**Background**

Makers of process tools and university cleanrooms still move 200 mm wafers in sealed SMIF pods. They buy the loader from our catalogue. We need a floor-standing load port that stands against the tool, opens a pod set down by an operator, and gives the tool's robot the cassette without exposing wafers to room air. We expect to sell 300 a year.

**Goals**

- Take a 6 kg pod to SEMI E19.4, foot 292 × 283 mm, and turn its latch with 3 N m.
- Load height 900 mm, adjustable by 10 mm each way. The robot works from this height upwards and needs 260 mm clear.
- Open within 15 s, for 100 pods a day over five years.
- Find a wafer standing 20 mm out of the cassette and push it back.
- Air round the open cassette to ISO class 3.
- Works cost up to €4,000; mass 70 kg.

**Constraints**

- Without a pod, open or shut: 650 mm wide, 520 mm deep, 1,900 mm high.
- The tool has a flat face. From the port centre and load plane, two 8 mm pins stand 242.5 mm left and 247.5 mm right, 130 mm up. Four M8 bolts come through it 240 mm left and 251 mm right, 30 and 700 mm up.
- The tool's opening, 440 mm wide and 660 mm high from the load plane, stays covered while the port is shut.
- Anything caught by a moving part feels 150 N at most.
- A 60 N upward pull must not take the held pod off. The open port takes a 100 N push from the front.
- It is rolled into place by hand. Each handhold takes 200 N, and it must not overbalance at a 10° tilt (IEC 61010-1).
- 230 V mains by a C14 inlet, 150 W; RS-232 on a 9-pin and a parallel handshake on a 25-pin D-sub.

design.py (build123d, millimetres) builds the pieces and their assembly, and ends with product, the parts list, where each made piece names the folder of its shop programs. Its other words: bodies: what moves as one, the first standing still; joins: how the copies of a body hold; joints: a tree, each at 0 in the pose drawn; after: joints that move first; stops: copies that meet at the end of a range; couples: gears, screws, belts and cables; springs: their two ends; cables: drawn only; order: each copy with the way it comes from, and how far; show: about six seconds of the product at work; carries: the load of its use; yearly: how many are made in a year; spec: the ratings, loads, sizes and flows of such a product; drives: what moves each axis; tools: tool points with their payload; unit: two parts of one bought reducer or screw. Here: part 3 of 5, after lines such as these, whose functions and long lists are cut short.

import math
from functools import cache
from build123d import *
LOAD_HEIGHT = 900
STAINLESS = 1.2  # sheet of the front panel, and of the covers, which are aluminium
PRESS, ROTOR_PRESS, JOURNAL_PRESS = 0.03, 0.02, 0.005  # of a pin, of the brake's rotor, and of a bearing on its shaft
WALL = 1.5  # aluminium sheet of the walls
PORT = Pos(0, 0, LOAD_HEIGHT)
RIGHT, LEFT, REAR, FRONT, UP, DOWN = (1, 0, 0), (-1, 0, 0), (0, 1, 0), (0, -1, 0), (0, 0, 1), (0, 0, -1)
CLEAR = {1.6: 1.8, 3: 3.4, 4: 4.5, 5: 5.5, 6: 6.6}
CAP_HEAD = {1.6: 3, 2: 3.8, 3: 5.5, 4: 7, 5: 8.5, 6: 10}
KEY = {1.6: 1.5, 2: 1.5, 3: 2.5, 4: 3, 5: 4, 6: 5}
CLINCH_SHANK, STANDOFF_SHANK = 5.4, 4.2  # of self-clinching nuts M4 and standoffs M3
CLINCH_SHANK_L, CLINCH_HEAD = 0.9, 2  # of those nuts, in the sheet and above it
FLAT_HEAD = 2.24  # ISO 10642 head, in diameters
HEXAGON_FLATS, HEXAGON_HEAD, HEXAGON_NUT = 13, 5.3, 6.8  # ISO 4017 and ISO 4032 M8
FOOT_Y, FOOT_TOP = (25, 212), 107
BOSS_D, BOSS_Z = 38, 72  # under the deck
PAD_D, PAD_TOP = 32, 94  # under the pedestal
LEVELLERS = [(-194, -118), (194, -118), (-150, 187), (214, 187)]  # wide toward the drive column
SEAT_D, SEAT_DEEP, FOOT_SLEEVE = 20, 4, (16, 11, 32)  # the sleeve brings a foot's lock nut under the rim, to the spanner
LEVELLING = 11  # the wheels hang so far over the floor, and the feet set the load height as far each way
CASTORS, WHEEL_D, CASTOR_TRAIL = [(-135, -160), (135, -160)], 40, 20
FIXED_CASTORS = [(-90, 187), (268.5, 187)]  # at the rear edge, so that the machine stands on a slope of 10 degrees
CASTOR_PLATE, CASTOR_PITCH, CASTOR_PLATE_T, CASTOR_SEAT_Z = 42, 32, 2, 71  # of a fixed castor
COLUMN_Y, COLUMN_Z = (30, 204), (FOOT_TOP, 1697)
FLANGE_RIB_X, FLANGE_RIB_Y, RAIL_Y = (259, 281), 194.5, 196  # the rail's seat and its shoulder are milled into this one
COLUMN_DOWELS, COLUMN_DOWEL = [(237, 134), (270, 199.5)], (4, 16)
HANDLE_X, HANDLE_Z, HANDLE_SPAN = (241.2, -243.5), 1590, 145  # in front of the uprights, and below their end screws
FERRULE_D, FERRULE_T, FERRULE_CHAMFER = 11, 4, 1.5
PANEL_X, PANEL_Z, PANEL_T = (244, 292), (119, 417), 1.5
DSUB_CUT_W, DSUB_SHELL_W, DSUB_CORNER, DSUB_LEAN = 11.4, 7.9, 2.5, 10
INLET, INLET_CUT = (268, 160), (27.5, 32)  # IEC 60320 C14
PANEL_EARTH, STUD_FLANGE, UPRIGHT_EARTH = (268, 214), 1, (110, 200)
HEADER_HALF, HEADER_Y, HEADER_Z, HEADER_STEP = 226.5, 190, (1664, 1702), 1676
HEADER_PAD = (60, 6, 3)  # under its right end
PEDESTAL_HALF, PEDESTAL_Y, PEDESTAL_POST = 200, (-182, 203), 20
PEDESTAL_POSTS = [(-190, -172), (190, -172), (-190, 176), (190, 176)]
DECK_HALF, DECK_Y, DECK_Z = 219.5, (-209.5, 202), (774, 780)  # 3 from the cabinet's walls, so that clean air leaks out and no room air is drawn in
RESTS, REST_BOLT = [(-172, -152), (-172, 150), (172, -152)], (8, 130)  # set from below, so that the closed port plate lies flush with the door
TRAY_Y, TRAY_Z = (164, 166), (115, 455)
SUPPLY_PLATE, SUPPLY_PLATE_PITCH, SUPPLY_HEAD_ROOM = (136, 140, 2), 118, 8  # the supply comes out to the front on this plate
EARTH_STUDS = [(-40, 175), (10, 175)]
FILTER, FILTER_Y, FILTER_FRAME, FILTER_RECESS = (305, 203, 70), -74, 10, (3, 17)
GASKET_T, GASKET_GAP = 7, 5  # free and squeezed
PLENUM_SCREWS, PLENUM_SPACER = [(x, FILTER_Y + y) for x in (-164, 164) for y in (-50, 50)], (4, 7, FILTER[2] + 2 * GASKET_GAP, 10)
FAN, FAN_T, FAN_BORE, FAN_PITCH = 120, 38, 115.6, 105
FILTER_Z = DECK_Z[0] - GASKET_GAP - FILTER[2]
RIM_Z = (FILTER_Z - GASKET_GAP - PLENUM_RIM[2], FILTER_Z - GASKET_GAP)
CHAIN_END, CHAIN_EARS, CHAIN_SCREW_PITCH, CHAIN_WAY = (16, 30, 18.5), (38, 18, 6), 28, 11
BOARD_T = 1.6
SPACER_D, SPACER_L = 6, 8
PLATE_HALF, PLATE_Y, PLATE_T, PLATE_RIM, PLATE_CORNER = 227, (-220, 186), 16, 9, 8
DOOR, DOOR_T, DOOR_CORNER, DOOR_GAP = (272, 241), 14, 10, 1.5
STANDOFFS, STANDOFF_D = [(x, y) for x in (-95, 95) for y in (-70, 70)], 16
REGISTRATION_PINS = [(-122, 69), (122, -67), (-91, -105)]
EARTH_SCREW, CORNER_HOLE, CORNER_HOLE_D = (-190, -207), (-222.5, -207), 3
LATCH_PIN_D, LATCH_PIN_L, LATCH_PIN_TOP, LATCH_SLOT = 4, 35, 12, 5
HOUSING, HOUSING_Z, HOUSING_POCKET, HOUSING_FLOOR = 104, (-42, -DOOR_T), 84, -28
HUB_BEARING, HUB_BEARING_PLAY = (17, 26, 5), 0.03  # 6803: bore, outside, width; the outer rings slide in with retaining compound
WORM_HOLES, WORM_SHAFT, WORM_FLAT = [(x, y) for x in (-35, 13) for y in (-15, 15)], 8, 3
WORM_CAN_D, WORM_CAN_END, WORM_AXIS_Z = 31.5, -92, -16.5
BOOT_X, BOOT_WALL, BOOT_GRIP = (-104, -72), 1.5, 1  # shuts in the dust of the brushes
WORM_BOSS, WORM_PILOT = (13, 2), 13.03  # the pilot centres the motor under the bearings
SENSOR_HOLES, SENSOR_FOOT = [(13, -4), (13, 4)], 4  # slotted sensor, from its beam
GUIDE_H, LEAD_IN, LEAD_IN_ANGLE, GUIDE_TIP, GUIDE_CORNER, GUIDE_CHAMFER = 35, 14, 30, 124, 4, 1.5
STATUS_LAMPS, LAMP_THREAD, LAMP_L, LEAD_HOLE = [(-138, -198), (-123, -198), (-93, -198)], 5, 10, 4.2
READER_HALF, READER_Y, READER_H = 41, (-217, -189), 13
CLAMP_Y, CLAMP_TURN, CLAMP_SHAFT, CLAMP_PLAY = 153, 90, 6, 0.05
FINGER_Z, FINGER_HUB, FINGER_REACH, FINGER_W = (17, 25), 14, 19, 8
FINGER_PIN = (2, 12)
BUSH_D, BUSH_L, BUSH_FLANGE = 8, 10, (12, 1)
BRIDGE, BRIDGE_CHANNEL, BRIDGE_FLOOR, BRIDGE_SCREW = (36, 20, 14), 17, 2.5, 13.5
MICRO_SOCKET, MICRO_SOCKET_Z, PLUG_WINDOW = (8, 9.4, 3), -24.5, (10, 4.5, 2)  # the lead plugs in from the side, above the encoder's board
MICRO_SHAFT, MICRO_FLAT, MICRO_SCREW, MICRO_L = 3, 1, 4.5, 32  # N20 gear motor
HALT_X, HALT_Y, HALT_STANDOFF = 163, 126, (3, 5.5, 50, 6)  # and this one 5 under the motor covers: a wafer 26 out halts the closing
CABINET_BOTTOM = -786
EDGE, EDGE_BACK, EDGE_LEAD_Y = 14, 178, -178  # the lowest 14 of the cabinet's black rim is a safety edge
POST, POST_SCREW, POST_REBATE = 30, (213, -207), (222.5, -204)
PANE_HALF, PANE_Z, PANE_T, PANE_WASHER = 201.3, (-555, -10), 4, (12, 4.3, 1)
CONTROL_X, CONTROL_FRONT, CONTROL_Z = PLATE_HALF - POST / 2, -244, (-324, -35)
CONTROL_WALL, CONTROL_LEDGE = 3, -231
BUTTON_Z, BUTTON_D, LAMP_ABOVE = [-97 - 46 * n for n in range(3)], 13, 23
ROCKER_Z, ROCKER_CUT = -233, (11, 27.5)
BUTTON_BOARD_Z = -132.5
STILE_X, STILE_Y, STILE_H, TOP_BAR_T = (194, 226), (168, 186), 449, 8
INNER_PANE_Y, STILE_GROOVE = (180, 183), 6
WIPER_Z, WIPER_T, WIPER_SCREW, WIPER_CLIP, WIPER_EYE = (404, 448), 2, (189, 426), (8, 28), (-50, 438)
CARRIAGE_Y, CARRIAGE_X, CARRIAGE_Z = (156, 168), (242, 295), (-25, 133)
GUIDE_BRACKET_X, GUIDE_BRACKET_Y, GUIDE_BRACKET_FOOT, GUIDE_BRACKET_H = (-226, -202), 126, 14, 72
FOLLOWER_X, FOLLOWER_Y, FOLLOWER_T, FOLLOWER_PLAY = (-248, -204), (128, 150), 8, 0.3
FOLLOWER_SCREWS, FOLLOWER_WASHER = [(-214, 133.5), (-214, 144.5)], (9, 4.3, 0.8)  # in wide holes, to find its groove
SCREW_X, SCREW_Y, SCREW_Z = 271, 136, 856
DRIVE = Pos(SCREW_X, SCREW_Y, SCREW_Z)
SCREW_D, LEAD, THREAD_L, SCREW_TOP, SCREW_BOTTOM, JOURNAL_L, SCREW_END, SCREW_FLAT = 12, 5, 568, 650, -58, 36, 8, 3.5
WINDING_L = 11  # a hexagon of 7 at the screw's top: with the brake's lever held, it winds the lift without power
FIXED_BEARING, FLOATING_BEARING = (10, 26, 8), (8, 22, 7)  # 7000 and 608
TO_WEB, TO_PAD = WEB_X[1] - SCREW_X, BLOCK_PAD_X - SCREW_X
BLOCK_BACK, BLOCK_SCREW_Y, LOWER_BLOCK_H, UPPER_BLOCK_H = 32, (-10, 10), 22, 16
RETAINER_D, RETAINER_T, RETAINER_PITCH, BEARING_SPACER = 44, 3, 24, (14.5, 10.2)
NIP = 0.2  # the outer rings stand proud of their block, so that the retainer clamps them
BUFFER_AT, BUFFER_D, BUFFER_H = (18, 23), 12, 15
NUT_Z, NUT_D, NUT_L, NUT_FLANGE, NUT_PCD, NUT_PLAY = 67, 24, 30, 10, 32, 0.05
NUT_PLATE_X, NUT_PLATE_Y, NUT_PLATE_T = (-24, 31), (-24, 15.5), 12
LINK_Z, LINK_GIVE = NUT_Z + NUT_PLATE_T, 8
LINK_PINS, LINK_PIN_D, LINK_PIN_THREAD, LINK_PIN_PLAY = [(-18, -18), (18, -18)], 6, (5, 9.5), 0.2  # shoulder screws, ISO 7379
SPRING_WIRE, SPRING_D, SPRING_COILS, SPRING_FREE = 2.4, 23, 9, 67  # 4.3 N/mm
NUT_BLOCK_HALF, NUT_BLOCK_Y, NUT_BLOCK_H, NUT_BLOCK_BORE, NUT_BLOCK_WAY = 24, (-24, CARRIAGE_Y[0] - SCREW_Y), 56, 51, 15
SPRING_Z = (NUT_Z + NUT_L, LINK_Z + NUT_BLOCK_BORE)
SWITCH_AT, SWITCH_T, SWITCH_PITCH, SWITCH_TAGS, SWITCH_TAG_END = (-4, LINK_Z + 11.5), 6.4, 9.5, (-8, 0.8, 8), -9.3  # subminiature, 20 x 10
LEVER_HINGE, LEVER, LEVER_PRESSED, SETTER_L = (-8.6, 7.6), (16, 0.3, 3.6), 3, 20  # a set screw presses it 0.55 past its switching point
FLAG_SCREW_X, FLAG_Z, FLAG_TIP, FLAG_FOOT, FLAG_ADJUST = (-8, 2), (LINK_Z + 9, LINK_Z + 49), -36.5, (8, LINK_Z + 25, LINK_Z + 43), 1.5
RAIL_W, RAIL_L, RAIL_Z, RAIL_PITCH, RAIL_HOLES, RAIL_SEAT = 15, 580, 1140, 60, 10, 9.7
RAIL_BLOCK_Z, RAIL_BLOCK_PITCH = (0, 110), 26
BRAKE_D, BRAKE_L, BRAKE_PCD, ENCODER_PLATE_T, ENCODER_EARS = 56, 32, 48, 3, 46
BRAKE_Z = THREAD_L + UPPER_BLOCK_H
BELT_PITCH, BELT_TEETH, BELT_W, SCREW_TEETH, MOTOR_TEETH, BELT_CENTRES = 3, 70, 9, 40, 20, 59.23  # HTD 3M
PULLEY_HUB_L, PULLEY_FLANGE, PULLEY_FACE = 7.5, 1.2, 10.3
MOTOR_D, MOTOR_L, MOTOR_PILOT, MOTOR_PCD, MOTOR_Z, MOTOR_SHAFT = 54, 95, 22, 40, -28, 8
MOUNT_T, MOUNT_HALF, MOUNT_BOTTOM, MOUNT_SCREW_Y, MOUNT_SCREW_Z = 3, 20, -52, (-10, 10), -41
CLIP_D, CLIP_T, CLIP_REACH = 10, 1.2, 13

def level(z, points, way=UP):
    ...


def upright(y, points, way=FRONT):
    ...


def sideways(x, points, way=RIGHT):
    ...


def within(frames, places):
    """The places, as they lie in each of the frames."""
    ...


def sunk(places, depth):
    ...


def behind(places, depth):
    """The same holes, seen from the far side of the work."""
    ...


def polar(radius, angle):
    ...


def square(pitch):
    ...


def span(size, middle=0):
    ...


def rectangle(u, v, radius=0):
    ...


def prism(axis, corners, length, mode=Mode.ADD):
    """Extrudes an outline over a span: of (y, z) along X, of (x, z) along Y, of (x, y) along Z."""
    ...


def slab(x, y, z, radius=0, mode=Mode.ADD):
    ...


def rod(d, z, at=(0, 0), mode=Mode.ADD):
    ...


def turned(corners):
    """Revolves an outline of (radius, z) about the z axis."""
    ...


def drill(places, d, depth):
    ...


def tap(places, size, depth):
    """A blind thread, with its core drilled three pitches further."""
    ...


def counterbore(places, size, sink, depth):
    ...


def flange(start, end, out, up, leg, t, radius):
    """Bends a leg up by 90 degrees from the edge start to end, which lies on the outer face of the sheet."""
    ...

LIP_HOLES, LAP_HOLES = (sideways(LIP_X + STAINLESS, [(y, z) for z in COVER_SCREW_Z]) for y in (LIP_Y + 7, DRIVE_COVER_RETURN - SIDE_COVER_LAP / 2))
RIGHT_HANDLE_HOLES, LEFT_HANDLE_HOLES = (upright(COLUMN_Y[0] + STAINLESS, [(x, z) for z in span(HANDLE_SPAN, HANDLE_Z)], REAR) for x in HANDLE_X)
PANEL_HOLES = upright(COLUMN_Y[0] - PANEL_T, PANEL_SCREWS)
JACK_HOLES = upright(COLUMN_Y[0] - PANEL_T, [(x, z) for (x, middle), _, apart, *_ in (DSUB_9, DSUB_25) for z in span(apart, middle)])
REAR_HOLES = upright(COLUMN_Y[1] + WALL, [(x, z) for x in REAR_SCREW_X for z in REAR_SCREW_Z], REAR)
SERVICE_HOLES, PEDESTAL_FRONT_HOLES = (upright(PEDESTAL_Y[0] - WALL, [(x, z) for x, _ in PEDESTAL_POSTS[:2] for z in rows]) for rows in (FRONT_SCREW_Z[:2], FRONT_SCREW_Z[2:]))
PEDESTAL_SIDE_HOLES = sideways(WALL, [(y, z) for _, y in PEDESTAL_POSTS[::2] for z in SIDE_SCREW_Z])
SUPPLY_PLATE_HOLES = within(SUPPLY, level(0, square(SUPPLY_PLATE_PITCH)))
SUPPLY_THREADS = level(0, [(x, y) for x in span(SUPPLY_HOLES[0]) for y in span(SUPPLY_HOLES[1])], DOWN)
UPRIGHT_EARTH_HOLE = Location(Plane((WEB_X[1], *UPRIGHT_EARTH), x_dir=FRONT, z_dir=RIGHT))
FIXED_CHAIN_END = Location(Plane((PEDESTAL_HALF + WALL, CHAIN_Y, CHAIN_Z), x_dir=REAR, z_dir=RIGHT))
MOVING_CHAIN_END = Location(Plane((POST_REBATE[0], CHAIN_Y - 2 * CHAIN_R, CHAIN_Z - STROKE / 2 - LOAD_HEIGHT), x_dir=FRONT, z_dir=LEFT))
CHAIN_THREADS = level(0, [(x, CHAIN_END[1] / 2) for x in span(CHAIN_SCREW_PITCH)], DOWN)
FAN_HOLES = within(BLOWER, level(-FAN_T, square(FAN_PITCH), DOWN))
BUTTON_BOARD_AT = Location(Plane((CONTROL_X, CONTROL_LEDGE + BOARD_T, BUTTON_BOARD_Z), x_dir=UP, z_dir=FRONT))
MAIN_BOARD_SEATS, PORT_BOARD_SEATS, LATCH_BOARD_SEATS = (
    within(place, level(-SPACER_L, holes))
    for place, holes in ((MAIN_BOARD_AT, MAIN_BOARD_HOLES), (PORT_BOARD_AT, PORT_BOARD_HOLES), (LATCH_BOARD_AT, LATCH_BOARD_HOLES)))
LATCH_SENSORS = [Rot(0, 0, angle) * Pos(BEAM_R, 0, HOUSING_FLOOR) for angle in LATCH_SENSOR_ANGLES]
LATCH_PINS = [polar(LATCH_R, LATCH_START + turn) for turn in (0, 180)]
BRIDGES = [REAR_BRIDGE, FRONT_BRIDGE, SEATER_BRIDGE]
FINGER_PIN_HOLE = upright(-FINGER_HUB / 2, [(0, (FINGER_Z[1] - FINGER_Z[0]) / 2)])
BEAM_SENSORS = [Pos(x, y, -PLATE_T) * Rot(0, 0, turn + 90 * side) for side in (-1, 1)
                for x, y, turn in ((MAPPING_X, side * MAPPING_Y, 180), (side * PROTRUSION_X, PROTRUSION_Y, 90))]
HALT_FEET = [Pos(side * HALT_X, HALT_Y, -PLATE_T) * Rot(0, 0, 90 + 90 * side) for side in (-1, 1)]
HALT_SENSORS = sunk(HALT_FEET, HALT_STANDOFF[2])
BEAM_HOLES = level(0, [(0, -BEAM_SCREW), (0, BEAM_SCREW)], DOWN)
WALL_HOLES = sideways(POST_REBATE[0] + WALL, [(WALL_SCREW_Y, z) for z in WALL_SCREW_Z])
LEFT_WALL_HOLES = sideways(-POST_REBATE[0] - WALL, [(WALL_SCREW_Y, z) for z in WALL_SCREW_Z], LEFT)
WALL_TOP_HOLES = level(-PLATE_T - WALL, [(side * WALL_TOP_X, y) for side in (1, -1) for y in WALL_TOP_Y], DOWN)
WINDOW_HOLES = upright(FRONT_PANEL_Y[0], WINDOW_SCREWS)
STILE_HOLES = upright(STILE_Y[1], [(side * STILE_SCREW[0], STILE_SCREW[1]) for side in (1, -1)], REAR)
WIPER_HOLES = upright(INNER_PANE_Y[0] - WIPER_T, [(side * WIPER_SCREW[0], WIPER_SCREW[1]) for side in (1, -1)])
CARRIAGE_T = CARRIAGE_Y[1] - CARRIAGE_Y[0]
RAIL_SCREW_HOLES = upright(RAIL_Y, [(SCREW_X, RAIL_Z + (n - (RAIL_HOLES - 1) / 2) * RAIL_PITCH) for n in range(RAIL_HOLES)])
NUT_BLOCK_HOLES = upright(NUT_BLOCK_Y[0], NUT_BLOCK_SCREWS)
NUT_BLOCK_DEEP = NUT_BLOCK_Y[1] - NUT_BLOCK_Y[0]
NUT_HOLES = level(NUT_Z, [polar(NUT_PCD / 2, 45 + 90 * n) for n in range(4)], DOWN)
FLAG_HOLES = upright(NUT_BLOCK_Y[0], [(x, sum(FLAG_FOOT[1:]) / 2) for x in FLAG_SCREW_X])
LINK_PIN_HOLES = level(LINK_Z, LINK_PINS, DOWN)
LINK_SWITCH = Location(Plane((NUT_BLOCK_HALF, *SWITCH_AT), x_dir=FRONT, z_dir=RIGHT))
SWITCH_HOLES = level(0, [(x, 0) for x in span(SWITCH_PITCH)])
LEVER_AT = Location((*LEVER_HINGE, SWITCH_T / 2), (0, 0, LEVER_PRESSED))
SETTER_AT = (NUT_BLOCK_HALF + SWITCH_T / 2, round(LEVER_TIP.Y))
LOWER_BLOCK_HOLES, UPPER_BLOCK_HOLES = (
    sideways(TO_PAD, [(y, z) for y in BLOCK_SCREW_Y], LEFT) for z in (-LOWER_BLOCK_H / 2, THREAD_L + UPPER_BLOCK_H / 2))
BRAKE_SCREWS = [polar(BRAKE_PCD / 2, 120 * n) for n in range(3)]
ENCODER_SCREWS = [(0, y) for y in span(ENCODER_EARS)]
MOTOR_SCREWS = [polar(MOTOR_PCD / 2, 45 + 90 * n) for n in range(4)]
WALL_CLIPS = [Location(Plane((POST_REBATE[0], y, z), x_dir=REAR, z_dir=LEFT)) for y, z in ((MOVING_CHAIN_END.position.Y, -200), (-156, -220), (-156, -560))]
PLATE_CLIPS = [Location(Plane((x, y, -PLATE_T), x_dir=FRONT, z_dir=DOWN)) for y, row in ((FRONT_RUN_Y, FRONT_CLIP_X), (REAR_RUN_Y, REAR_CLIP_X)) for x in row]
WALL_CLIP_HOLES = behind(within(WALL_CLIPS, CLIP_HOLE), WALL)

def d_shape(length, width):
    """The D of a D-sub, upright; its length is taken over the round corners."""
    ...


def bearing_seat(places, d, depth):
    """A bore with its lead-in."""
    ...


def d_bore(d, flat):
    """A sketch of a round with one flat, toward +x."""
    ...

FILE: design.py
@cache
def make_guide_bracket():
    front, (face, back) = GUIDE_BRACKET_Y, CARRIAGE_Y
    with BuildPart() as bracket:
        prism("X", [(front, 0), (back, 0), (back, GUIDE_BRACKET_H), (face, GUIDE_BRACKET_H, 2), (face, GUIDE_BRACKET_FOOT, 5.5),
                    (front, GUIDE_BRACKET_FOOT, 2)], GUIDE_BRACKET_X)
        drill(level(GUIDE_BRACKET_FOOT, FOLLOWER_SCREWS), CLEAR[4], GUIDE_BRACKET_FOOT)
        drill(sunk(STILE_HOLES[1:], STILE_Y[1] - STILE_Y[0]), 4, CARRIAGE_T)
    return bracket.part


@cache
def make_follower():
    with BuildPart() as follower:
        slab(FOLLOWER_X, FOLLOWER_Y, (0, FOLLOWER_T), 3)
        drill(level(FOLLOWER_T, FOLLOWER_SCREWS), CLEAR[5], FOLLOWER_T)
    return follower.part


@cache
def make_nut_block():
    with BuildPart() as block:
        slab(span(2 * NUT_BLOCK_HALF), NUT_BLOCK_Y, (LINK_Z, LINK_Z + NUT_BLOCK_H), 1)
        bearing_seat(level(LINK_Z, [(0, 0)], DOWN), NUT_D + NUT_PLAY, NUT_BLOCK_BORE)  # the nut slides in it, greased
        drill(level(LINK_Z, [(0, 0)], DOWN), NUT_BLOCK_WAY, NUT_BLOCK_H)
        tap(LINK_PIN_HOLES, LINK_PIN_THREAD[0], LINK_PIN_THREAD[1] + 2)
        drill(NUT_BLOCK_HOLES, CLEAR[4], NUT_BLOCK_DEEP)
        tap(FLAG_HOLES, 3, 6)
        tap(within(LINK_SWITCH, SWITCH_HOLES), 2, 6.5)
    return block.part


@cache
def make_nut_plate():
    with BuildPart() as plate:
        slab(NUT_PLATE_X, NUT_PLATE_Y, (NUT_Z, LINK_Z), 2)
        bearing_seat(level(NUT_Z, [(0, 0)], DOWN), NUT_D, NUT_PLATE_T)
        drill(NUT_HOLES, 4, NUT_PLATE_T)
        drill(level(LINK_Z, LINK_PINS), LINK_PIN_D + LINK_PIN_PLAY, NUT_PLATE_T)
        drill(level(LINK_Z, [SETTER_AT]), 3, NUT_PLATE_T)
    return plate.part


@cache
def make_link_spring():
    with BuildPart() as spring:
        rod(SPRING_D, (0, SPRING_Z[1] - SPRING_Z[0]))
        rod(SPRING_D - 2 * SPRING_WIRE, (0, SPRING_Z[1] - SPRING_Z[0]), mode=Mode.SUBTRACT)
    return spring.part

@cache
def make_flag():
    outer, root, (end, low, high) = -NUT_BLOCK_HALF - STAINLESS, NUT_BLOCK_Y[0] - 2 * STAINLESS, FLAG_FOOT
    with BuildPart() as flag:
        prism("X", [(FLAG_TIP, FLAG_Z[0], 1), (root, FLAG_Z[0]), (root, FLAG_Z[1]), (FLAG_TIP, FLAG_Z[1], 1)], (outer, outer + STAINLESS))
        flange((outer, root, low), (outer, root, high), REAR, RIGHT, end - outer, STAINLESS, STAINLESS)
        with BuildSketch(Plane.XZ.offset(-NUT_BLOCK_Y[0])):
            with Locations(*[(x, (low + high) / 2) for x in FLAG_SCREW_X]):
                SlotCenterToCenter(2 * FLAG_ADJUST, CLEAR[3], rotation=90)  # home is set here, after the rests
        extrude(amount=STAINLESS, mode=Mode.SUBTRACT)
    return flag.part


@cache
def make_lower_bearing_block():
    _, outside, width = FIXED_BEARING
    with BuildPart() as block:
        slab((TO_PAD, 26), (-24, BLOCK_BACK), (-LOWER_BLOCK_H, -NIP), 2)
        bearing_seat([Pos(0, 0, -NIP)], outside, 2 * width - NIP)
        drill([Pos()], outside - 4, LOWER_BLOCK_H)
        tap(level(-NIP, square(RETAINER_PITCH)), 3, 8)
        tap(level(-NIP, [BUFFER_AT]), 4, 9)
        tap(LOWER_BLOCK_HOLES, 5, 13)
    return block.part


@cache
def make_upper_bearing_block():
    _, outside, width = FLOATING_BEARING
    with BuildPart() as block:
        slab((TO_PAD, 30), (-30, BLOCK_BACK), (THREAD_L, BRAKE_Z), 2)
        bearing_seat(level(THREAD_L, [(0, 0)], DOWN), outside, width + 1)
        drill([Pos(0, 0, BRAKE_Z)], outside - 4, UPPER_BLOCK_H)
        tap(level(BRAKE_Z, BRAKE_SCREWS), 3, 7)
        tap(level(THREAD_L, [BUFFER_AT], DOWN), 4, 9)
        tap(UPPER_BLOCK_HOLES, 5, 13)
    return block.part


@cache
def make_bearing_retainer():
    with BuildPart() as ring:
        rod(RETAINER_D, (0, RETAINER_T))
        drill([Pos(0, 0, RETAINER_T)], FIXED_BEARING[1] - 4, RETAINER_T)
        drill(level(RETAINER_T, square(RETAINER_PITCH)), CLEAR[3], RETAINER_T)
    return ring.part


@cache
def make_bearing_spacer():
    length = LOWER_BLOCK_H - 2 * FIXED_BEARING[2]
    with BuildPart() as spacer:
        rod(BEARING_SPACER[0], (0, length))
        drill([Pos(0, 0, length)], BEARING_SPACER[1], length)
    return spacer.part


@cache
def make_encoder_plate():
    with BuildPart() as plate:
        rod(BRAKE_D + 2, (0, ENCODER_PLATE_T))
        drill([Pos(0, 0, ENCODER_PLATE_T)], 12, ENCODER_PLATE_T)
        drill(level(ENCODER_PLATE_T, BRAKE_SCREWS), CLEAR[3], ENCODER_PLATE_T)
        drill(level(ENCODER_PLATE_T, ENCODER_SCREWS), 3, ENCODER_PLATE_T)
    return plate.part


@cache
def make_motor_mount():
    edge = TO_WEB + 2 * MOUNT_T
    with BuildPart() as mount:
        prism("Z", [(edge, -MOUNT_HALF), (28, -MOUNT_HALF, 8), (28, MOUNT_HALF, 8), (edge, MOUNT_HALF)], (-MOUNT_T, 0))
        flange((edge, -MOUNT_HALF, 0), (edge, MOUNT_HALF, 0), LEFT, DOWN, -MOUNT_BOTTOM, MOUNT_T, MOUNT_T)
        drill([Pos()], MOTOR_PILOT + 0.4, MOUNT_T)
        drill(level(0, MOTOR_SCREWS), CLEAR[4], MOUNT_T)
        with BuildSketch(Plane.YZ.offset(TO_WEB)):
            with Locations(*[(y, MOUNT_SCREW_Z) for y in MOUNT_SCREW_Y]):
                SlotCenterToCenter(4, CLEAR[5])  # the belt is tightened here
        extrude(amount=MOUNT_T, mode=Mode.SUBTRACT)
    return mount.part


# ---------------------------------------------------------------- Bought parts, to their catalogue sizes

def hexagon(flats, z, mode=Mode.ADD):
    with BuildSketch(Plane.XY.offset(z[0]), mode=Mode.PRIVATE) as section:
        RegularPolygon(flats / 2, 6, major_radius=False)
    extrude(section.sketch, z[1] - z[0], mode=mode)


@cache
def make_screw(standard, size, length):
    """A socket screw with a cap, button or countersunk head, or a set screw."""
    r, tip = size / 2, 0.12 * size
    cap, button, flat = CAP_HEAD[size] / 2, 0.95 * size, FLAT_HEAD * size / 2
    head = {"ISO4762": [(r, 0), (cap, 0), (cap, 0.9 * size), (cap - 0.08 * size, size)],
            "ISO7380": [(r, 0), (button, 0), (button, 0.08 * size), (0.84 * size, 0.25 * size), (0.65 * size, 0.42 * size), (0.4 * size, 0.55 * size)],
            "ISO10642": [(r, r - flat), (flat, 0)],
            "ISO4026": [(r, 0)]}[standard]
    top = head[-1][1]
    with BuildPart() as screw:
        turned([(0, -length), (r - tip, -length), (r, tip - length), *head, (0, top)])
        hexagon({"ISO4762": KEY[size], "ISO4026": size / 2}.get(standard, 0.62 * size), (top - 0.45 * size, top), Mode.SUBTRACT)
    return screw.part


@cache
def make_hexagon_nut(size, flats, height):
    with BuildPart() as nut:
        hexagon(flats, (0, height))
        drill([Pos(0, 0, height)], size, height)
    return nut.part


@cache
def make_rest_bolt():
    size, length = REST_BOLT
    with BuildPart() as bolt:
        rod(size, (-length, 0))
        chamfer(bolt.edges().sort_by(Axis.Z)[0], 0.6)
        hexagon(HEXAGON_FLATS, (0, HEXAGON_HEAD))
    return bolt.part


@cache
def make_link_pin():
    (size, thread), shoulder = LINK_PIN_THREAD, NUT_PLATE_T + LINK_GIVE
    with BuildPart() as screw:
        rod(size, (-thread, 0))
        rod(LINK_PIN_D, (0, shoulder))
        rod(10, (shoulder, shoulder + 4.5))
        hexagon(3, (shoulder + 2.1, shoulder + 4.5), Mode.SUBTRACT)
    return screw.part


@cache
def make_nyloc_nut(size, flats):
    with BuildPart() as nut:
        hexagon(flats, (0, 0.8 * size))
        rod(flats - 0.5, (0.8 * size, size + 1))
        drill([Pos(0, 0, size + 1)], size, size + 1)
    return nut.part


@cache
def make_weld_stud():
    with BuildPart() as stud:
        rod(5.5, (0, STUD_FLANGE))
        rod(4, (0, 10))
    return stud.part


@cache
def make_spring_pin():
    d, length = FINGER_PIN
    with BuildPart() as pin:
        rod(d, span(length))
        rod(0.6 * d, span(length), mode=Mode.SUBTRACT)
        slab((0, d), span(0.24), span(length), mode=Mode.SUBTRACT)
    return pin.part


@cache
def make_clinch_nut():
    with BuildPart() as nut:
        turned([(2, -CLINCH_SHANK_L), (CLINCH_SHANK / 2, -CLINCH_SHANK_L), (CLINCH_SHANK / 2, 0), (3.95, 0), (3.95, CLINCH_HEAD), (2, CLINCH_HEAD)])
    return nut.part


@cache
def make_sleeve(outside, bore, length):
    """A washer or a spacer."""
    with BuildPart() as sleeve:
        rod(outside, (0, length))
        drill([Pos(0, 0, length)], bore, length)
    return sleeve.part


def raceway(bore, outside, width, play):
    land, groove = bore / 2 + 0.16 * (outside - bore) + play, 0.06 * (outside - bore)
    return [(land, 0), (land, width / 4), (land - groove, width / 2), (land, 3 * width / 4), (land, width)]


@cache
def make_inner_ring(bore, outside, width):
    with BuildPart() as ring:
        turned([(bore / 2, width), (bore / 2, 0), *raceway(bore, outside, width, 0)])
    return ring.part


@cache
def make_outer_ring(bore, outside, width):
    with BuildPart() as ring:
        turned([(outside / 2, width), (outside / 2, 0), *raceway(bore, outside, width, 0.02)])
    return ring.part


@cache
def make_dowel(d, length):
    with BuildPart() as dowel:
        rod(d, (0, length))
        chamfer(dowel.edges().filter_by(GeomType.CIRCLE), 0.1 * d)
    return dowel.part


def rail_section(play):
    half = [(7.5 + play, -play), (7.5 + play, 6.8), (5.5 + play, 8.7), (5.5 + play, 10.2), (7.5 + play, 12), (7.5 + play, 14.2 + play), (6.7 + play, 15 + play)]
    return [(x, -y) for x, y in half] + [(-x, -y) for x, y in half[::-1]]


@cache
def make_rail():
    with BuildPart() as rail:
        prism("Z", rail_section(0), span(RAIL_L))
        counterbore(within(Pos(-SCREW_X, -RAIL_Y, -RAIL_Z), sunk(RAIL_SCREW_HOLES, -15)), 4, 15 - RAIL_SEAT, 15)
    return rail.part


@cache
def make_rail_block():
    top = CARRIAGE_Y[1] - RAIL_Y
    with BuildPart() as block:
        slab(span(34), (top, -4.3), span(39.4))
        slab(span(33), (top + 1.2, -4.3), span(61.4))
        prism("Z", rail_section(0.05), span(61.4), Mode.SUBTRACT)
        drill(upright(top, square(RAIL_BLOCK_PITCH)), 4, 5)
    return block.part


@cache
def make_ball_screw():
    thread, journal, end = SCREW_D / 2, FIXED_BEARING[0] / 2, SCREW_END / 2
    with BuildPart() as screw:
        turned([(0, SCREW_BOTTOM), (end - 0.5, SCREW_BOTTOM), (end, SCREW_BOTTOM + 0.5), (end, -JOURNAL_L), (journal, -JOURNAL_L), (journal, 0), (thread, 0),
                (thread, THREAD_L), (end, THREAD_L), (end, SCREW_TOP - 0.5), (end - 0.5, SCREW_TOP), (0, SCREW_TOP)])
        rod(SCREW_END + JOURNAL_PRESS, (THREAD_L, THREAD_L + FLOATING_BEARING[2]))
        for flat in ((SCREW_BOTTOM, SCREW_BOTTOM + 10), (BRAKE_Z, SCREW_TOP)):
            slab((SCREW_FLAT, end), span(SCREW_END), flat, mode=Mode.SUBTRACT)
        with Locations((0, 0, SCREW_TOP)), PolarLocations(SCREW_FLAT, 6):
            Box(end, SCREW_END, WINDING_L, align=(Align.MIN, Align.CENTER, Align.MAX), mode=Mode.SUBTRACT)
    return screw.part


@cache
def make_ball_nut():
    with BuildPart() as nut:
        rod(40, (-NUT_FLANGE, 0))
        slab(span(40), span(30), (-NUT_FLANGE, 0), mode=Mode.INTERSECT)
        rod(NUT_D, (0, NUT_L))
        drill(level(0, [polar(NUT_PCD / 2, angle) for angle in (0, 45, 135, 180, 225, 315)]), CLEAR[4], NUT_FLANGE)
        drill([Pos(0, 0, NUT_L)], SCREW_D, NUT_L + NUT_FLANGE)
    return nut.part


SCREW_PULLEY_R, MOTOR_PULLEY_R = (teeth * BELT_PITCH / math.tau for teeth in (SCREW_TEETH, MOTOR_TEETH))
BELT_LEAN = math.asin((SCREW_PULLEY_R - MOTOR_PULLEY_R) / BELT_CENTRES)
BELT_RUN = BELT_CENTRES * math.cos(BELT_LEAN)
BELT_LAND, BELT_BACK = 0.38, 0.8  # from the pitch line
BELT_Z = SCREW_BOTTOM + PULLEY_HUB_L + PULLEY_FLANGE + PULLEY_FACE / 2


def on_belt(s, out):
    """The point s along the belt and out from its pitch line; the screw's pulley is at the origin and the motor's on +x."""
    wrap = MOTOR_PULLEY_R * (math.pi - 2 * BELT_LEAN)
    sin, cos = math.sin(BELT_LEAN), math.cos(BELT_LEAN)
    if s < BELT_RUN:
        return (SCREW_PULLEY_R + out) * sin + s * cos, (SCREW_PULLEY_R + out) * cos - s * sin
    if s < BELT_RUN + wrap:
        x, y = polar(MOTOR_PULLEY_R + out, 90 - math.degrees(BELT_LEAN + (s - BELT_RUN) / MOTOR_PULLEY_R))
        return BELT_CENTRES + x, y
    s -= BELT_RUN + wrap
    if s < BELT_RUN:
        return BELT_CENTRES + (MOTOR_PULLEY_R + out) * sin - s * cos, -(MOTOR_PULLEY_R + out) * cos - s * sin
    return polar(SCREW_PULLEY_R + out, math.degrees(BELT_LEAN - (s - BELT_RUN) / SCREW_PULLEY_R) - 90)


@cache
def make_belt():
    tooth = [(-0.95, 0), (-0.7, 0.8), (-0.3, 1.1), (0.3, 1.1), (0.7, 0.8), (0.95, 0)]
    teeth = [on_belt((n + 0.5) * BELT_PITCH + along, -BELT_LAND - deep) for n in range(BELT_TEETH) for along, deep in tooth]
    (x1, y1), (x2, y2) = on_belt(0, BELT_BACK), on_belt(BELT_RUN, BELT_BACK)
    with BuildPart() as belt:
        with BuildSketch():
            with BuildLine():
                Line((x1, y1), (x2, y2))
                ThreePointArc((x2, y2), (BELT_CENTRES + MOTOR_PULLEY_R + BELT_BACK, 0), (x2, -y2))
                Line((x2, -y2), (x1, -y1))
                ThreePointArc((x1, -y1), (-SCREW_PULLEY_R - BELT_BACK, 0), (x1, y1))
            make_face()
            Polygon(*teeth[::-1], align=None, mode=Mode.SUBTRACT)
        extrude(amount=BELT_W / 2, both=True)
    return belt.part


@cache
def make_pulley(teeth, hub, flange_d, first_groove):
    radius, face = teeth * BELT_PITCH / math.tau - BELT_LAND, PULLEY_HUB_L + PULLEY_FLANGE
    with BuildPart() as pulley:
        with BuildSketch(Plane.XY.offset(face)):
            Circle(radius)
            with PolarLocations(radius, teeth, start_angle=first_groove):
                SlotOverall(2.56, 2, mode=Mode.SUBTRACT)
        extrude(amount=PULLEY_FACE)
        rod(hub, (0, PULLEY_HUB_L))
        for z in (PULLEY_HUB_L, face + PULLEY_FACE):
            rod(flange_d, (z, z + PULLEY_FLANGE))
        drill([Pos(0, 0, 25)], SCREW_END, 25)
        drill(sideways(hub / 2, [(0, PULLEY_HUB_L / 2)]), 4, hub / 2)
    return pulley.part


def make_screw_pulley():
    return make_pulley(SCREW_TEETH, 28, 42, math.degrees(BELT_PITCH / 2 / SCREW_PULLEY_R - BELT_LEAN))


def make_motor_pulley():
    return make_pulley(MOTOR_TEETH, 17, 23, math.degrees((BELT_RUN - BELT_PITCH / 2) / MOTOR_PULLEY_R - BELT_LEAN))


@cache
def make_lift_motor():
    with BuildPart() as motor:
        rod(MOTOR_D, (0, MOTOR_L))
        fillet(motor.edges().group_by(Axis.Z)[-1], 3)
        rod(MOTOR_PILOT, (-2, 0))
        drill(level(-2, [(0, 0)], DOWN), MOTOR_SHAFT + 0.1, 20)
        drill(level(0, MOTOR_SCREWS, DOWN), 4, 8)
    return motor.part


@cache
def make_lift_motor_shaft():
    end = SCREW_BOTTOM - MOTOR_Z
    with BuildPart() as shaft:
        rod(MOTOR_SHAFT, (end, 17.9))
        slab((SCREW_FLAT, MOTOR_SHAFT), span(MOTOR_SHAFT), (end, end + 10), mode=Mode.SUBTRACT)
    return shaft.part


@cache
def make_brake():
    with BuildPart() as brake:
        rod(BRAKE_D, (0, 3))  # steel friction flange
        rod(BRAKE_D, (8.1, BRAKE_L))  # armature and coil
        slab(span(10), (-BRAKE_D / 2 - 25, 0), (9, 11), 2)  # release lever, which springs back
        for at in BRAKE_SCREWS:
            rod(7.5, (3, 8.1), at)
        drill([Pos(0, 0, BRAKE_L)], 15, BRAKE_L)
        drill(level(BRAKE_L, BRAKE_SCREWS), 3.2, BRAKE_L)
    return brake.part


def keyed_disc(d, disc, hub, play=0.04):
    with BuildPart() as rotor:
        rod(d, disc)
        rod(14, hub)
        extrude(d_bore(SCREW_END + play, SCREW_FLAT + 0.02), hub[1], dir=UP, mode=Mode.SUBTRACT)
    return rotor.part


@cache
def make_brake_rotor():
    return keyed_disc(39, (3.3, 7.8), (3.3, 13), -ROTOR_PRESS)


@cache
def make_encoder():
    with BuildPart() as encoder:
        rod(30, (0, 18))
        slab((-26, 0), span(20), (0, 18), 2)
        slab(span(8), span(ENCODER_EARS + 8), (0, 2), 3.9)
        rod(26, (2, 16.5), mode=Mode.SUBTRACT)
        drill([Pos(0, 0, 2)], 14.2, 2)
        drill([Pos(0, 0, 18)], SCREW_END + 1, 2)
        drill(level(2, ENCODER_SCREWS), 3.2, 2)
    return encoder.part


@cache
def make_encoder_disc():
    return keyed_disc(25, (8, 8.5), (1, 12))


@cache
def make_latch_motor():
    with BuildPart() as motor:
        slab((-40, 18), span(40), (-33, 0), 3)
        with Locations(Location((WORM_CAN_END, 0, WORM_AXIS_Z), (0, 90, 0))):
            Cylinder(WORM_CAN_D / 2, 52, align=(Align.CENTER, Align.CENTER, Align.MIN))
        slab((WORM_CAN_END - 8, WORM_CAN_END), span(21), span(2.8, WORM_AXIS_Z))  # solder tags
        rod(WORM_BOSS[0], (0, WORM_BOSS[1]))
        drill([Pos(0, 0, WORM_BOSS[1])], WORM_SHAFT + 0.1, WORM_BOSS[1] + 30)
        drill(level(0, WORM_HOLES), 4, 6)
    return motor.part


@cache
def make_motor_boot():
    bore, length = WORM_CAN_D - BOOT_GRIP, BOOT_X[1] - BOOT_X[0]
    with BuildPart() as boot:
        rod(bore + 2 * BOOT_WALL, (0, length))
        fillet(boot.edges().sort_by(Axis.Z)[-1], 2)
        rod(bore, (0, length - BOOT_WALL), mode=Mode.SUBTRACT)
        drill([Pos(0, 0, length)], 3.5, BOOT_WALL)  # grips the lead
    return boot.part


@cache
def make_latch_motor_shaft():
    with BuildPart() as shaft:
        rod(WORM_SHAFT, (-29.9, 3))
        extrude(Plane.XY.offset(3) * d_bore(WORM_SHAFT, WORM_FLAT), 12, dir=UP)
    return shaft.part


@cache
def make_micro_motor():
    with BuildPart() as motor:
        rod(12, (-24, -9))
        slab(span(12), span(10), (-24, -9), mode=Mode.INTERSECT)
        slab(span(12), span(10), (-9, 0))  # gearbox
        rod(7.6, (-MICRO_L, -24))  # encoder magnet
        slab(span(12), span(10), (-27, -26))  # encoder board
        slab(span(MICRO_SOCKET[0]), (5, MICRO_SOCKET[1]), (-27, MICRO_SOCKET_Z + MICRO_SOCKET[2] / 2))  # its socket, JST SH of 6 ways
        rod(4, (0, 0.8))
        drill([Pos(0, 0, 0.8)], MICRO_SHAFT + 0.06, 5.4)
        drill(level(0, [(-MICRO_SCREW, 0), (MICRO_SCREW, 0)]), 1.6, 2)
    return motor.part


@cache
def make_micro_shaft():
    with BuildPart() as shaft:
        rod(MICRO_SHAFT, (-4.5, 10))
        slab(span(MICRO_SHAFT), (MICRO_FLAT, MICRO_SHAFT), (1, 10), mode=Mode.SUBTRACT)
    return shaft.part


@cache
def make_bush():
    with BuildPart() as bush:
        rod(BUSH_FLANGE[0], (-BUSH_FLANGE[1], 0))
        rod(BUSH_D, (0, BUSH_L - BUSH_FLANGE[1]))
        drill([Pos(0, 0, BUSH_L)], CLAMP_SHAFT, BUSH_L + BUSH_FLANGE[1])
    return bush.part


@cache
def make_slot_sensor():
    with BuildPart() as sensor:
        prism("Y", [(-3, 0), (9, 0), (9, 13), (-3, 13), (-3, 9.5), (5, 9.5), (5, 5), (-3, 5)], span(6))
        slab((9, 17), span(15), (0, SENSOR_FOOT))
        drill(level(SENSOR_FOOT, SENSOR_HOLES), 3.2, SENSOR_FOOT)
    return sensor.part


@cache
def make_link_switch():
    with BuildPart() as switch:
        slab(span(19.8), (-2.9, 7.3), (0, SWITCH_T), 0.4)
        for x in SWITCH_TAGS:
            slab(span(0.5, x), (SWITCH_TAG_END, -2.9), span(3.2, SWITCH_T / 2))
        rod(1.3, span(LEVER[2] + 0.2, SWITCH_T / 2), LEVER_HINGE, Mode.SUBTRACT)
        drill(sunk(SWITCH_HOLES, -SWITCH_T), 2.35, SWITCH_T)
    return switch.part


@cache
def make_link_switch_lever():
    with BuildPart() as lever:
        with Locations(LEVER_AT):
            Cylinder(0.6, LEVER[2])
            Box(*LEVER, align=(Align.MIN, Align.CENTER, Align.CENTER))
    return lever.part


@cache
def make_beam_sensor():
    with BuildPart() as sensor:
        slab(span(11), span(19), (-10, 0), 1)
        drill(sideways(5.5, [(0, -5)]), 3, 0.5)  # lens
        drill(behind(BEAM_HOLES, 0), 3.2, 10)
    return sensor.part


@cache
def make_pod_switch():
    with BuildPart() as switch:
        hexagon(10, (-DOOR_T - 4, -DOOR_T))
        rod(8, (-DOOR_T - 10, 0))
        rod(6.5, (0, 6))
        fillet(switch.edges().group_by(Axis.Z)[-1], 1.5)
    return switch.part


@cache
def make_tag_reader():
    with BuildPart() as module:
        slab(span(22), (READER_Y[0] + 11, READER_Y[1] - 3), (0.5, 7), 1)
    return module.part


@cache
def make_status_lamp():
    with BuildPart() as lamp:
        rod(LAMP_THREAD, (-LAMP_L, 0))
        hexagon(6, (0, 0.8))
    return lamp.part


@cache
def make_push_button():
    with BuildPart() as button:
        slab(span(12), span(12), (0, 4))
        rod(7, (4, 8))
        rod(BUTTON_D, (8, 16.5))
        fillet(button.edges().group_by(Axis.Z)[-1], 3)
    return button.part


@cache
def make_button_lamp():
    with BuildPart() as lamp:
        rod(4.5, (0, 8.5))  # spacer
        rod(3, (8.5, 14))
        fillet(lamp.edges().group_by(Axis.Z)[-1], 1.2)
    return lamp.part


@cache
def make_rocker_switch():
    with BuildPart() as switch:
        slab(span(13.5), span(31), (0, 1.5), 1)
        slab(span(ROCKER_CUT[0] - 0.2), span(ROCKER_CUT[1] - 0.2), (-13, 0), 2)
        prism("X", [(-15, -4.2), (15, -4.2), (15, -CONTROL_WALL), (-15, -CONTROL_WALL)], span(5))  # snap barbs
        for y in (-8, 0, 8):
            slab(span(4.8), span(0.8, y), (-17, -13))
    return switch.part


@cache
def make_rocker():
    with BuildPart() as rocker:
        prism("X", [(-12, 1.5), (12, 1.5), (11, 6), (0, 3.2), (-12, 2.2)], span(9))
    return rocker.part


@cache
def make_dsub(data):
    _, _, apart, overall, length, contacts = data
    with BuildPart() as socket:
        prism("Y", rectangle(span(12.5), span(overall), 1), (0, 5))  # flange with its threaded inserts
        prism("Y", d_shape(length, DSUB_SHELL_W), (-6, 10))
        prism("Y", d_shape(length - 1, DSUB_SHELL_W - 1), (-6, -5), Mode.SUBTRACT)
        drill(upright(-5, [(1.42 if n % 2 else -1.42, 1.385 * (n - (contacts - 1) / 2)) for n in range(contacts)]), 1.1, 4)
        drill(upright(0, [(0, z) for z in span(apart)]), 3, 5)
    return socket.part


@cache
def make_jack_screw():
    with BuildPart() as post:
        hexagon(4.8, (0, 4.8))
        rod(3, (-5.5, 0))
        drill([Pos(0, 0, 4.8)], 2.8, 3.5)
    return post.part


@cache
def make_inlet():
    with BuildPart() as inlet:
        slab(span(31), span(36), (0, 3), 2)
        slab(span(INLET_CUT[0] - 0.2), span(INLET_CUT[1] - 0.2), (-24, 0), 1.5)
        prism("Y", [(-14.4, -PANEL_T), (14.4, -PANEL_T), (13, -8), (-13, -8)], span(8))  # snap barbs
        prism("Z", [(-12, -3, 1), (12, -3, 1), (12, 8), (7, 13), (-7, 13), (-12, 8)], (-14, 3), Mode.SUBTRACT)
        slab(span(24), (-15, -6), (2.4, 3), 1, Mode.SUBTRACT)  # fuse drawer
        for x, y in ((-7, 3), (7, 3), (0, 7)):
            slab(span(2, x), span(4, y), (-32, -1))  # pins and their tabs
    return inlet.part


@cache
def make_power_supply():
    with BuildPart() as supply:
        slab((-79.5, 62.5), span(97), (0, 30))
        slab((62.5, 79.5), span(97), (0, 1.5))
        slab((62.5, 77.5), (-46, 22), (0, 17))  # terminal strip
        for n in range(7):
            rod(6.6, (17, 19.5), (71, -40.75 + 9.5 * n))
        drill(level(30, [(-70 + 12 * i, -36 + 12 * j) for i in range(11) for j in range(7)]), 6, 1)
        drill(SUPPLY_THREADS, 3, 2.5)
    return supply.part


@cache
def make_fan():
    with BuildPart() as frame:
        slab(span(FAN), span(FAN), (-FAN_T, 0), 6)
        rod(FAN_BORE, (-FAN_T, 0), mode=Mode.SUBTRACT)
        rod(54, (-5, 0))
        slab(span(FAN_BORE + 1), span(4.5), (-4, 0))
        slab(span(4.5), span(FAN_BORE + 1), (-4, 0))
        drill(level(0, square(FAN_PITCH)), 4.3, FAN_T)
    return frame.part


@cache
def make_fan_rotor():
    with BuildPart() as rotor:
        with PolarLocations(40, 5):
            with Locations((0, 0, -21)):
                Box(30, 34, 1.5, rotation=(40, 0, 0))
        rod(56, (-FAN_T + 2, -5))
    return rotor.part


@cache
def make_filter():
    with BuildPart() as pack:
        slab(span(FILTER[0]), span(FILTER[1]), (0, FILTER[2]))
        for z in ((0, FILTER_RECESS[0]), (FILTER[2] - FILTER_RECESS[1], FILTER[2])):
            slab(*(span(size - 2 * FILTER_FRAME) for size in FILTER[:2]), z, mode=Mode.SUBTRACT)  # the media lies inside the frame
    return pack.part


@cache
def make_filter_gasket():
    with BuildPart() as gasket:
        slab(span(FILTER[0]), span(FILTER[1]), (0, GASKET_T))
        slab(*(span(size - 2 * FILTER_FRAME) for size in FILTER[:2]), (0, GASKET_T), mode=Mode.SUBTRACT)
    return gasket.part


@cache
def make_hexagon_standoff(size, flats, length, deep):
    with BuildPart() as spacer:
        rod(1.18 * flats, (0, length))
        chamfer(spacer.edges().filter_by(GeomType.CIRCLE), 0.08 * flats)
        with BuildSketch():
            RegularPolygon(flats / 2, 6, major_radius=False, rotation=30)
        extrude(amount=length, mode=Mode.INTERSECT)
        drill(standoff_ends(length), size, deep)
    return spacer.part


@cache
def make_halt_standoff():
    size, flats, length, stud = HALT_STANDOFF
    with BuildPart() as standoff:
        add(make_hexagon_standoff(size, flats, length, stud))
        rod(size, (-stud, stud))
    return standoff.part


@cache
def make_header_pad():
    length, width, t = HEADER_PAD
    with BuildPart() as pad:
        slab((HEADER_HALF - length, HEADER_HALF), (HEADER_Y + 3, HEADER_Y + 3 + width), (HEADER_Z[0] - t, HEADER_Z[0]))
    return pad.part


def standoff_ends(length):
    return level(0, [(0, 0)], DOWN) + level(length, [(0, 0)])


@cache
def make_chain_end():
    (width, length, height), middle = CHAIN_END, (POST_REBATE[0] - PEDESTAL_HALF - WALL) / 2
    with BuildPart() as end:
        slab(span(width), (0, length), (0, height))
        slab(span(CHAIN_EARS[0]), span(CHAIN_EARS[1], length / 2), (0, CHAIN_EARS[2]), 3)
        slab(span(CHAIN_WAY), (0, length), span(CHAIN_WAY, middle), mode=Mode.SUBTRACT)
        drill(CHAIN_THREADS, 4, CHAIN_EARS[2])
    return end.part


@cache
def make_safety_edge():
    outer, front = POST_REBATE[0] + WALL, PLATE_Y[0]
    half = [(outer, front, PLATE_CORNER), (outer, EDGE_BACK), (outer - EDGE, EDGE_BACK), (outer - EDGE, front + EDGE, 2)]
    with BuildPart() as edge:
        prism("Z", half + [(-x, *rest) for x, *rest in half[::-1]], (CABINET_BOTTOM - EDGE, CABINET_BOTTOM))
        fillet(edge.edges().group_by(Axis.Z)[0], 2)
    return edge.part


@cache
def make_buffer():
    with BuildPart() as buffer:
        rod(BUFFER_D, (0, BUFFER_H))
        rod(4, (-7, 0))
    return buffer.part


AXLE_Z = LEVELLING + WHEEL_D / 2
SWIVEL_AXLE, FIXED_AXLE = Location((CASTOR_TRAIL, 0, AXLE_Z - BOSS_Z), (90, 0, 0)), Location((0, 0, AXLE_Z - CASTOR_SEAT_Z), (0, 90, 0))


@cache
def make_castor():
    with BuildPart() as castor:
        rod(10, (0, 15))
        rod(36, (-12, 0))
        for y in ((-12, -10), (10, 12)):
            prism("Y", [(-13, -12), (13, -12), (27, -41, 5), (18, -50, 5)], y)
        with Locations(SWIVEL_AXLE):
            Cylinder(3, 26)
    return castor.part


@cache
def make_fixed_castor():
    with BuildPart() as castor:
        slab(span(CASTOR_PLATE), span(CASTOR_PLATE), (-CASTOR_PLATE_T, 0), 4)
        for x in ((-12, -10), (10, 12)):
            prism("X", [(-11, -CASTOR_PLATE_T), (11, -CASTOR_PLATE_T), (7, -48, 5), (-7, -48, 5)], x)
        with Locations(FIXED_AXLE):
            Cylinder(3, 26)
        drill(level(0, square(CASTOR_PITCH)), CLEAR[5], CASTOR_PLATE_T)
    return castor.part


@cache
def make_castor_wheel():
    with BuildPart() as wheel:
        rod(WHEEL_D, span(18))
        fillet(wheel.edges().filter_by(GeomType.CIRCLE), 3)
        drill([Pos(0, 0, 9)], 6.05, 18)
    return wheel.part


FOOT_D, FOOT_H, FOOT_RIM, FOOT_STUD, FOOT_SOLE, FOOT_HEXAGON = 50, 14, 5, 80, 3, (17, 7)  # from the top of the hexagon; screwed home, it clears the floor by 10


@cache
def make_levelling_foot():
    with BuildPart() as stud:
        rod(10, (FOOT_SOLE - FOOT_H, FOOT_STUD))
        chamfer(stud.edges().sort_by(Axis.Z)[-1], 0.9)
    return stud.part


@cache
def make_levelling_foot_base():
    flats, height = FOOT_HEXAGON
    with BuildPart() as base:
        turned([(0, -FOOT_H), (FOOT_D / 2, -FOOT_H), (FOOT_D / 2, FOOT_RIM - FOOT_H, 0.4 * FOOT_RIM), (0.6 * flats, -height), (0, -height)])
        hexagon(flats, (-height, 0))
        drill([Pos()], 10, FOOT_H - FOOT_SOLE)
    return base.part


@cache
def make_cable_clip(d=CLIP_D, reach=CLIP_REACH):
    outer = d / 2 + CLIP_T
    with BuildPart() as clip:
        with Locations(Location((0, 0, outer), (90, 0, 0))):
            Cylinder(outer, 10)
        slab((0, reach + 5), span(10), (0, 2 * CLIP_T))
        drill(upright(-5, [(0, outer)]), d, 10)
        drill([Pos(reach, 0, 2 * CLIP_T)], 4.4, 2 * CLIP_T)
    return clip.part


@cache
def make_grommet(hole, bore, panel):
    lip = hole / 2 + 1.5
    with BuildPart() as grommet:
        turned([(bore / 2, -2), (lip, -2), (lip, 0), (hole / 2, 0), (hole / 2, panel), (lip, panel), (lip, panel + 2), (bore / 2, panel + 2)])
    return grommet.part


@cache
def make_ring_terminal():
    with BuildPart() as terminal:
        rod(8, (0, 0.8))
        slab((0, 9), span(4), (0, 0.8))
        slab((9, 18), span(4.5), (0, 4.5), 1)
        drill([Pos(0, 0, 0.8)], 4.3, 0.8)
    return terminal.part


# ---------------------------------------------------------------- Where the copies lie

TERMINAL_T, LOCK_WASHER_T = 0.8, 0.6
INLET_AT = Location(Plane((INLET[0], COLUMN_Y[0] - PANEL_T, INLET[1]), x_dir=RIGHT, z_dir=FRONT))
ROCKER_AT = PORT * Location(Plane((CONTROL_X, CONTROL_FRONT, ROCKER_Z), x_dir=RIGHT, z_dir=FRONT))
PANEL_STUD = Location(Plane((PANEL_EARTH[0], COLUMN_Y[0], PANEL_EARTH[1]), x_dir=DOWN, z_dir=REAR))
TRAY_STUDS = [Location(Plane((x, TRAY_Y[0], z), x_dir=DOWN, z_dir=FRONT)) for x, z in EARTH_STUDS]
PLATE_STUD = PORT * Location(Plane((*EARTH_SCREW, -PLATE_T), x_dir=RIGHT, z_dir=DOWN))

EARTH_POINTS = {  # the face round each earth stud, and the turn of each ring on it
    "panel": (PANEL_STUD * Pos(0, 0, STUD_FLANGE), (0, -50)),
    "upright": (UPRIGHT_EARTH_HOLE, (0, 90)),
    "tray": (TRAY_STUDS[0], (0, -90)),
    "flex": (TRAY_STUDS[1], (0,)),
    "plate": (PLATE_STUD * Pos(0, 0, LOCK_WASHER_T), (0,))}  # on a toothed washer, which bears on a spot that is masked from the anodising
RINGS = {name: [face * Pos(0, 0, n * TERMINAL_T) * Rot(0, 0, turn) for n, turn in enumerate(turns)] for name, (face, turns) in EARTH_POINTS.items()}
ON_RINGS = {name: rings[-1] * Pos(0, 0, TERMINAL_T) for name, rings in RINGS.items()}
PEDESTAL_SIDES = [Pos(PEDESTAL_HALF, 0, 0), Pos(-PEDESTAL_HALF - WALL, 0, 0)]
PEDESTAL_HOLES = SERVICE_HOLES + PEDESTAL_FRONT_HOLES + within(PEDESTAL_SIDES[0], PEDESTAL_SIDE_HOLES) + within(PEDESTAL_SIDES[1], behind(PEDESTAL_SIDE_HOLES, WALL))
ALL_WALL_HOLES = within(PORT, WALL_HOLES + LEFT_WALL_HOLES + WALL_TOP_HOLES)
LATCH_MOTOR = PORT * Pos(0, 0, HOUSING_Z[0])
PORT_BRIDGES = within(PORT, BRIDGES)
HUB_BEARINGS = [PORT * Pos(0, 0, HOUSING_FLOOR - n * HUB_BEARING[2]) for n in (2, 1)]
FIXED_BEARINGS = [DRIVE * Pos(0, 0, -n * FIXED_BEARING[2]) for n in (2, 1)]
FINGERS = [bridge * Pos(0, 0, PLATE_T + FINGER_Z[0]) for bridge in PORT_BRIDGES[:2]]
BUTTONS = [(z - BUTTON_BOARD_Z, 0) for z in BUTTON_Z]
BUTTON_LAMPS = [(x + LAMP_ABOVE, y) for x, y in BUTTONS]
BOARD_STACK = SPACER_L + BOARD_T

PLACES = {
    "Levelling foot": level(FOOT_H, LEVELLERS),
    "Levelling foot base": level(FOOT_H, LEVELLERS),
    "Foot sleeve": level(BOSS_Z, LEVELLERS, DOWN),
    "Foot nut": level(BOSS_Z - FOOT_SLEEVE[2], LEVELLERS, DOWN),
    "Castor": [Pos(*at, BOSS_Z) * Rot(0, 0, 90) for at in CASTORS],
    "Castor wheel": [Pos(*at, BOSS_Z) * Rot(0, 0, 90) * SWIVEL_AXLE for at in CASTORS],
    "Fixed castor": [Pos(*at, CASTOR_SEAT_Z) for at in FIXED_CASTORS],
    "Fixed castor wheel": [Pos(*at, CASTOR_SEAT_Z) * FIXED_AXLE for at in FIXED_CASTORS],
    "Column dowel": level(FOOT_TOP - COLUMN_DOWEL[1] / 2, COLUMN_DOWELS),
    "Handle": [Pos(x, COLUMN_Y[0] - FERRULE_T, HANDLE_Z) for x in HANDLE_X],
    "Ferrule": behind(RIGHT_HANDLE_HOLES + LEFT_HANDLE_HOLES, STAINLESS),
    "Jack screw": JACK_HOLES,
    "Panel nut": behind(PANEL_HOLES, PANEL_T + STAINLESS),
    "Pedestal post": [Pos(*at, PAD_TOP) for at in PEDESTAL_POSTS],
    "Door washer": level(DECK_Z[0], STANDOFFS, DOWN),
    "Rest nut": level(DECK_Z[0], RESTS, DOWN),
    "Rest bolt": level(LOAD_HEIGHT - PLATE_T - REST_BOLT[1], RESTS, DOWN),
    "Chain end": [FIXED_CHAIN_END, PORT * MOVING_CHAIN_END],
    "Pedestal washer": PEDESTAL_HOLES,
    "Rear plate washer": REAR_HOLES,
    "Cover nut": behind(LAP_HOLES, 2 * STAINLESS),
    "Supply plate nut": behind(SUPPLY_PLATE_HOLES, SUPPLY_PLATE[2] + TRAY_Y[1] - TRAY_Y[0]),
    "Main board standoff": sunk(MAIN_BOARD_SEATS, TRAY_Y[1] - TRAY_Y[0]),
    "Earth terminal": RINGS["panel"] + RINGS["upright"] + RINGS["tray"] + RINGS["flex"],
    "Earth washer": list(ON_RINGS.values()),
    "Earth nut": sunk([ON_RINGS[name] for name in ("panel", "tray", "flex", "plate")], -LOCK_WASHER_T),
    "Filter gasket": [Pos(0, FILTER_Y, z) for z in (FILTER_Z + FILTER[2], FILTER_Z - GASKET_T)],
    "Plenum spacer": level(RIM_Z[1], PLENUM_SCREWS),
    "Fan nut": behind(FAN_HOLES, FAN_T + WALL),
    "Door standoff": level(DECK_Z[1], STANDOFFS),
    "Registration pin": level(LOAD_HEIGHT, REGISTRATION_PINS),
    "Latch pin": level(LOAD_HEIGHT + LATCH_PIN_TOP - LATCH_PIN_L, LATCH_PINS),
    "Hub bearing inner": HUB_BEARINGS,
    "Hub bearing outer": HUB_BEARINGS,
    "Latch sensor": within(PORT, LATCH_SENSORS),
    "Latch board spacer": within(PORT, LATCH_BOARD_SEATS),
    "Status lamp": level(LOAD_HEIGHT + GUIDE_H, STATUS_LAMPS),
    "Motor bridge": PORT_BRIDGES,
    "Motor cover": sunk(PORT_BRIDGES, BRIDGE[2]),
    "Gear motor": sunk(PORT_BRIDGES, BRIDGE[2]),
    "Gear motor shaft": sunk(PORT_BRIDGES, BRIDGE[2]),
    "Clamp bush": PORT_BRIDGES[:2],
    "Clamp shaft": PORT_BRIDGES[:2],
    "Clamp finger": FINGERS,
    "Finger pin": within(FINGERS, sunk(FINGER_PIN_HOLE, FINGER_HUB / 2)),
    "Beam emitter": within(PORT, BEAM_SENSORS[:2] + HALT_SENSORS[:1]),
    "Beam receiver": within(PORT, BEAM_SENSORS[2:] + HALT_SENSORS[1:]),
    "Halt beam standoff": within(within(PORT, HALT_FEET), BEAM_HOLES),
    "Port board spacer": within(PORT, PORT_BOARD_SEATS),
    "Plate clip": within(PORT, PLATE_CLIPS),
    "Window washer": within(PORT, behind(WINDOW_HOLES[:1], STAINLESS + PANE_T)),
    "Window nut": within(PORT, behind(WINDOW_HOLES[:1], STAINLESS + PANE_T + PANE_WASHER[2]) + behind(WINDOW_HOLES[1:], 2 * STAINLESS + PANE_T)),
    "Wall washer": ALL_WALL_HOLES,
    "Wall clip": within(PORT, WALL_CLIPS),
    "Wall clip nut": within(PORT, behind(WALL_CLIP_HOLES, WALL + 2 * CLIP_T)),
    "Push button": within(PORT * BUTTON_BOARD_AT, level(BOARD_T, BUTTONS)),
    "Button lamp": within(PORT * BUTTON_BOARD_AT, level(BOARD_T, BUTTON_LAMPS)),
    "Strip clip": [PORT * Location(Plane(hole.position, x_dir=RIGHT, z_dir=FRONT)) for hole in WIPER_HOLES],
    "Strip nut": within(PORT, behind(WIPER_HOLES, WIPER_T + INNER_PANE_Y[1] - INNER_PANE_Y[0])),
    "Follower washer": level(LOAD_HEIGHT + GUIDE_BRACKET_FOOT + FOLLOWER_T, FOLLOWER_SCREWS),
    "Rail block": [Pos(SCREW_X, RAIL_Y, LOAD_HEIGHT + z) for z in RAIL_BLOCK_Z],
    "Link pin": within(DRIVE, LINK_PIN_HOLES),
    "Link set nut": within(DRIVE, level(NUT_Z, [SETTER_AT], DOWN)),
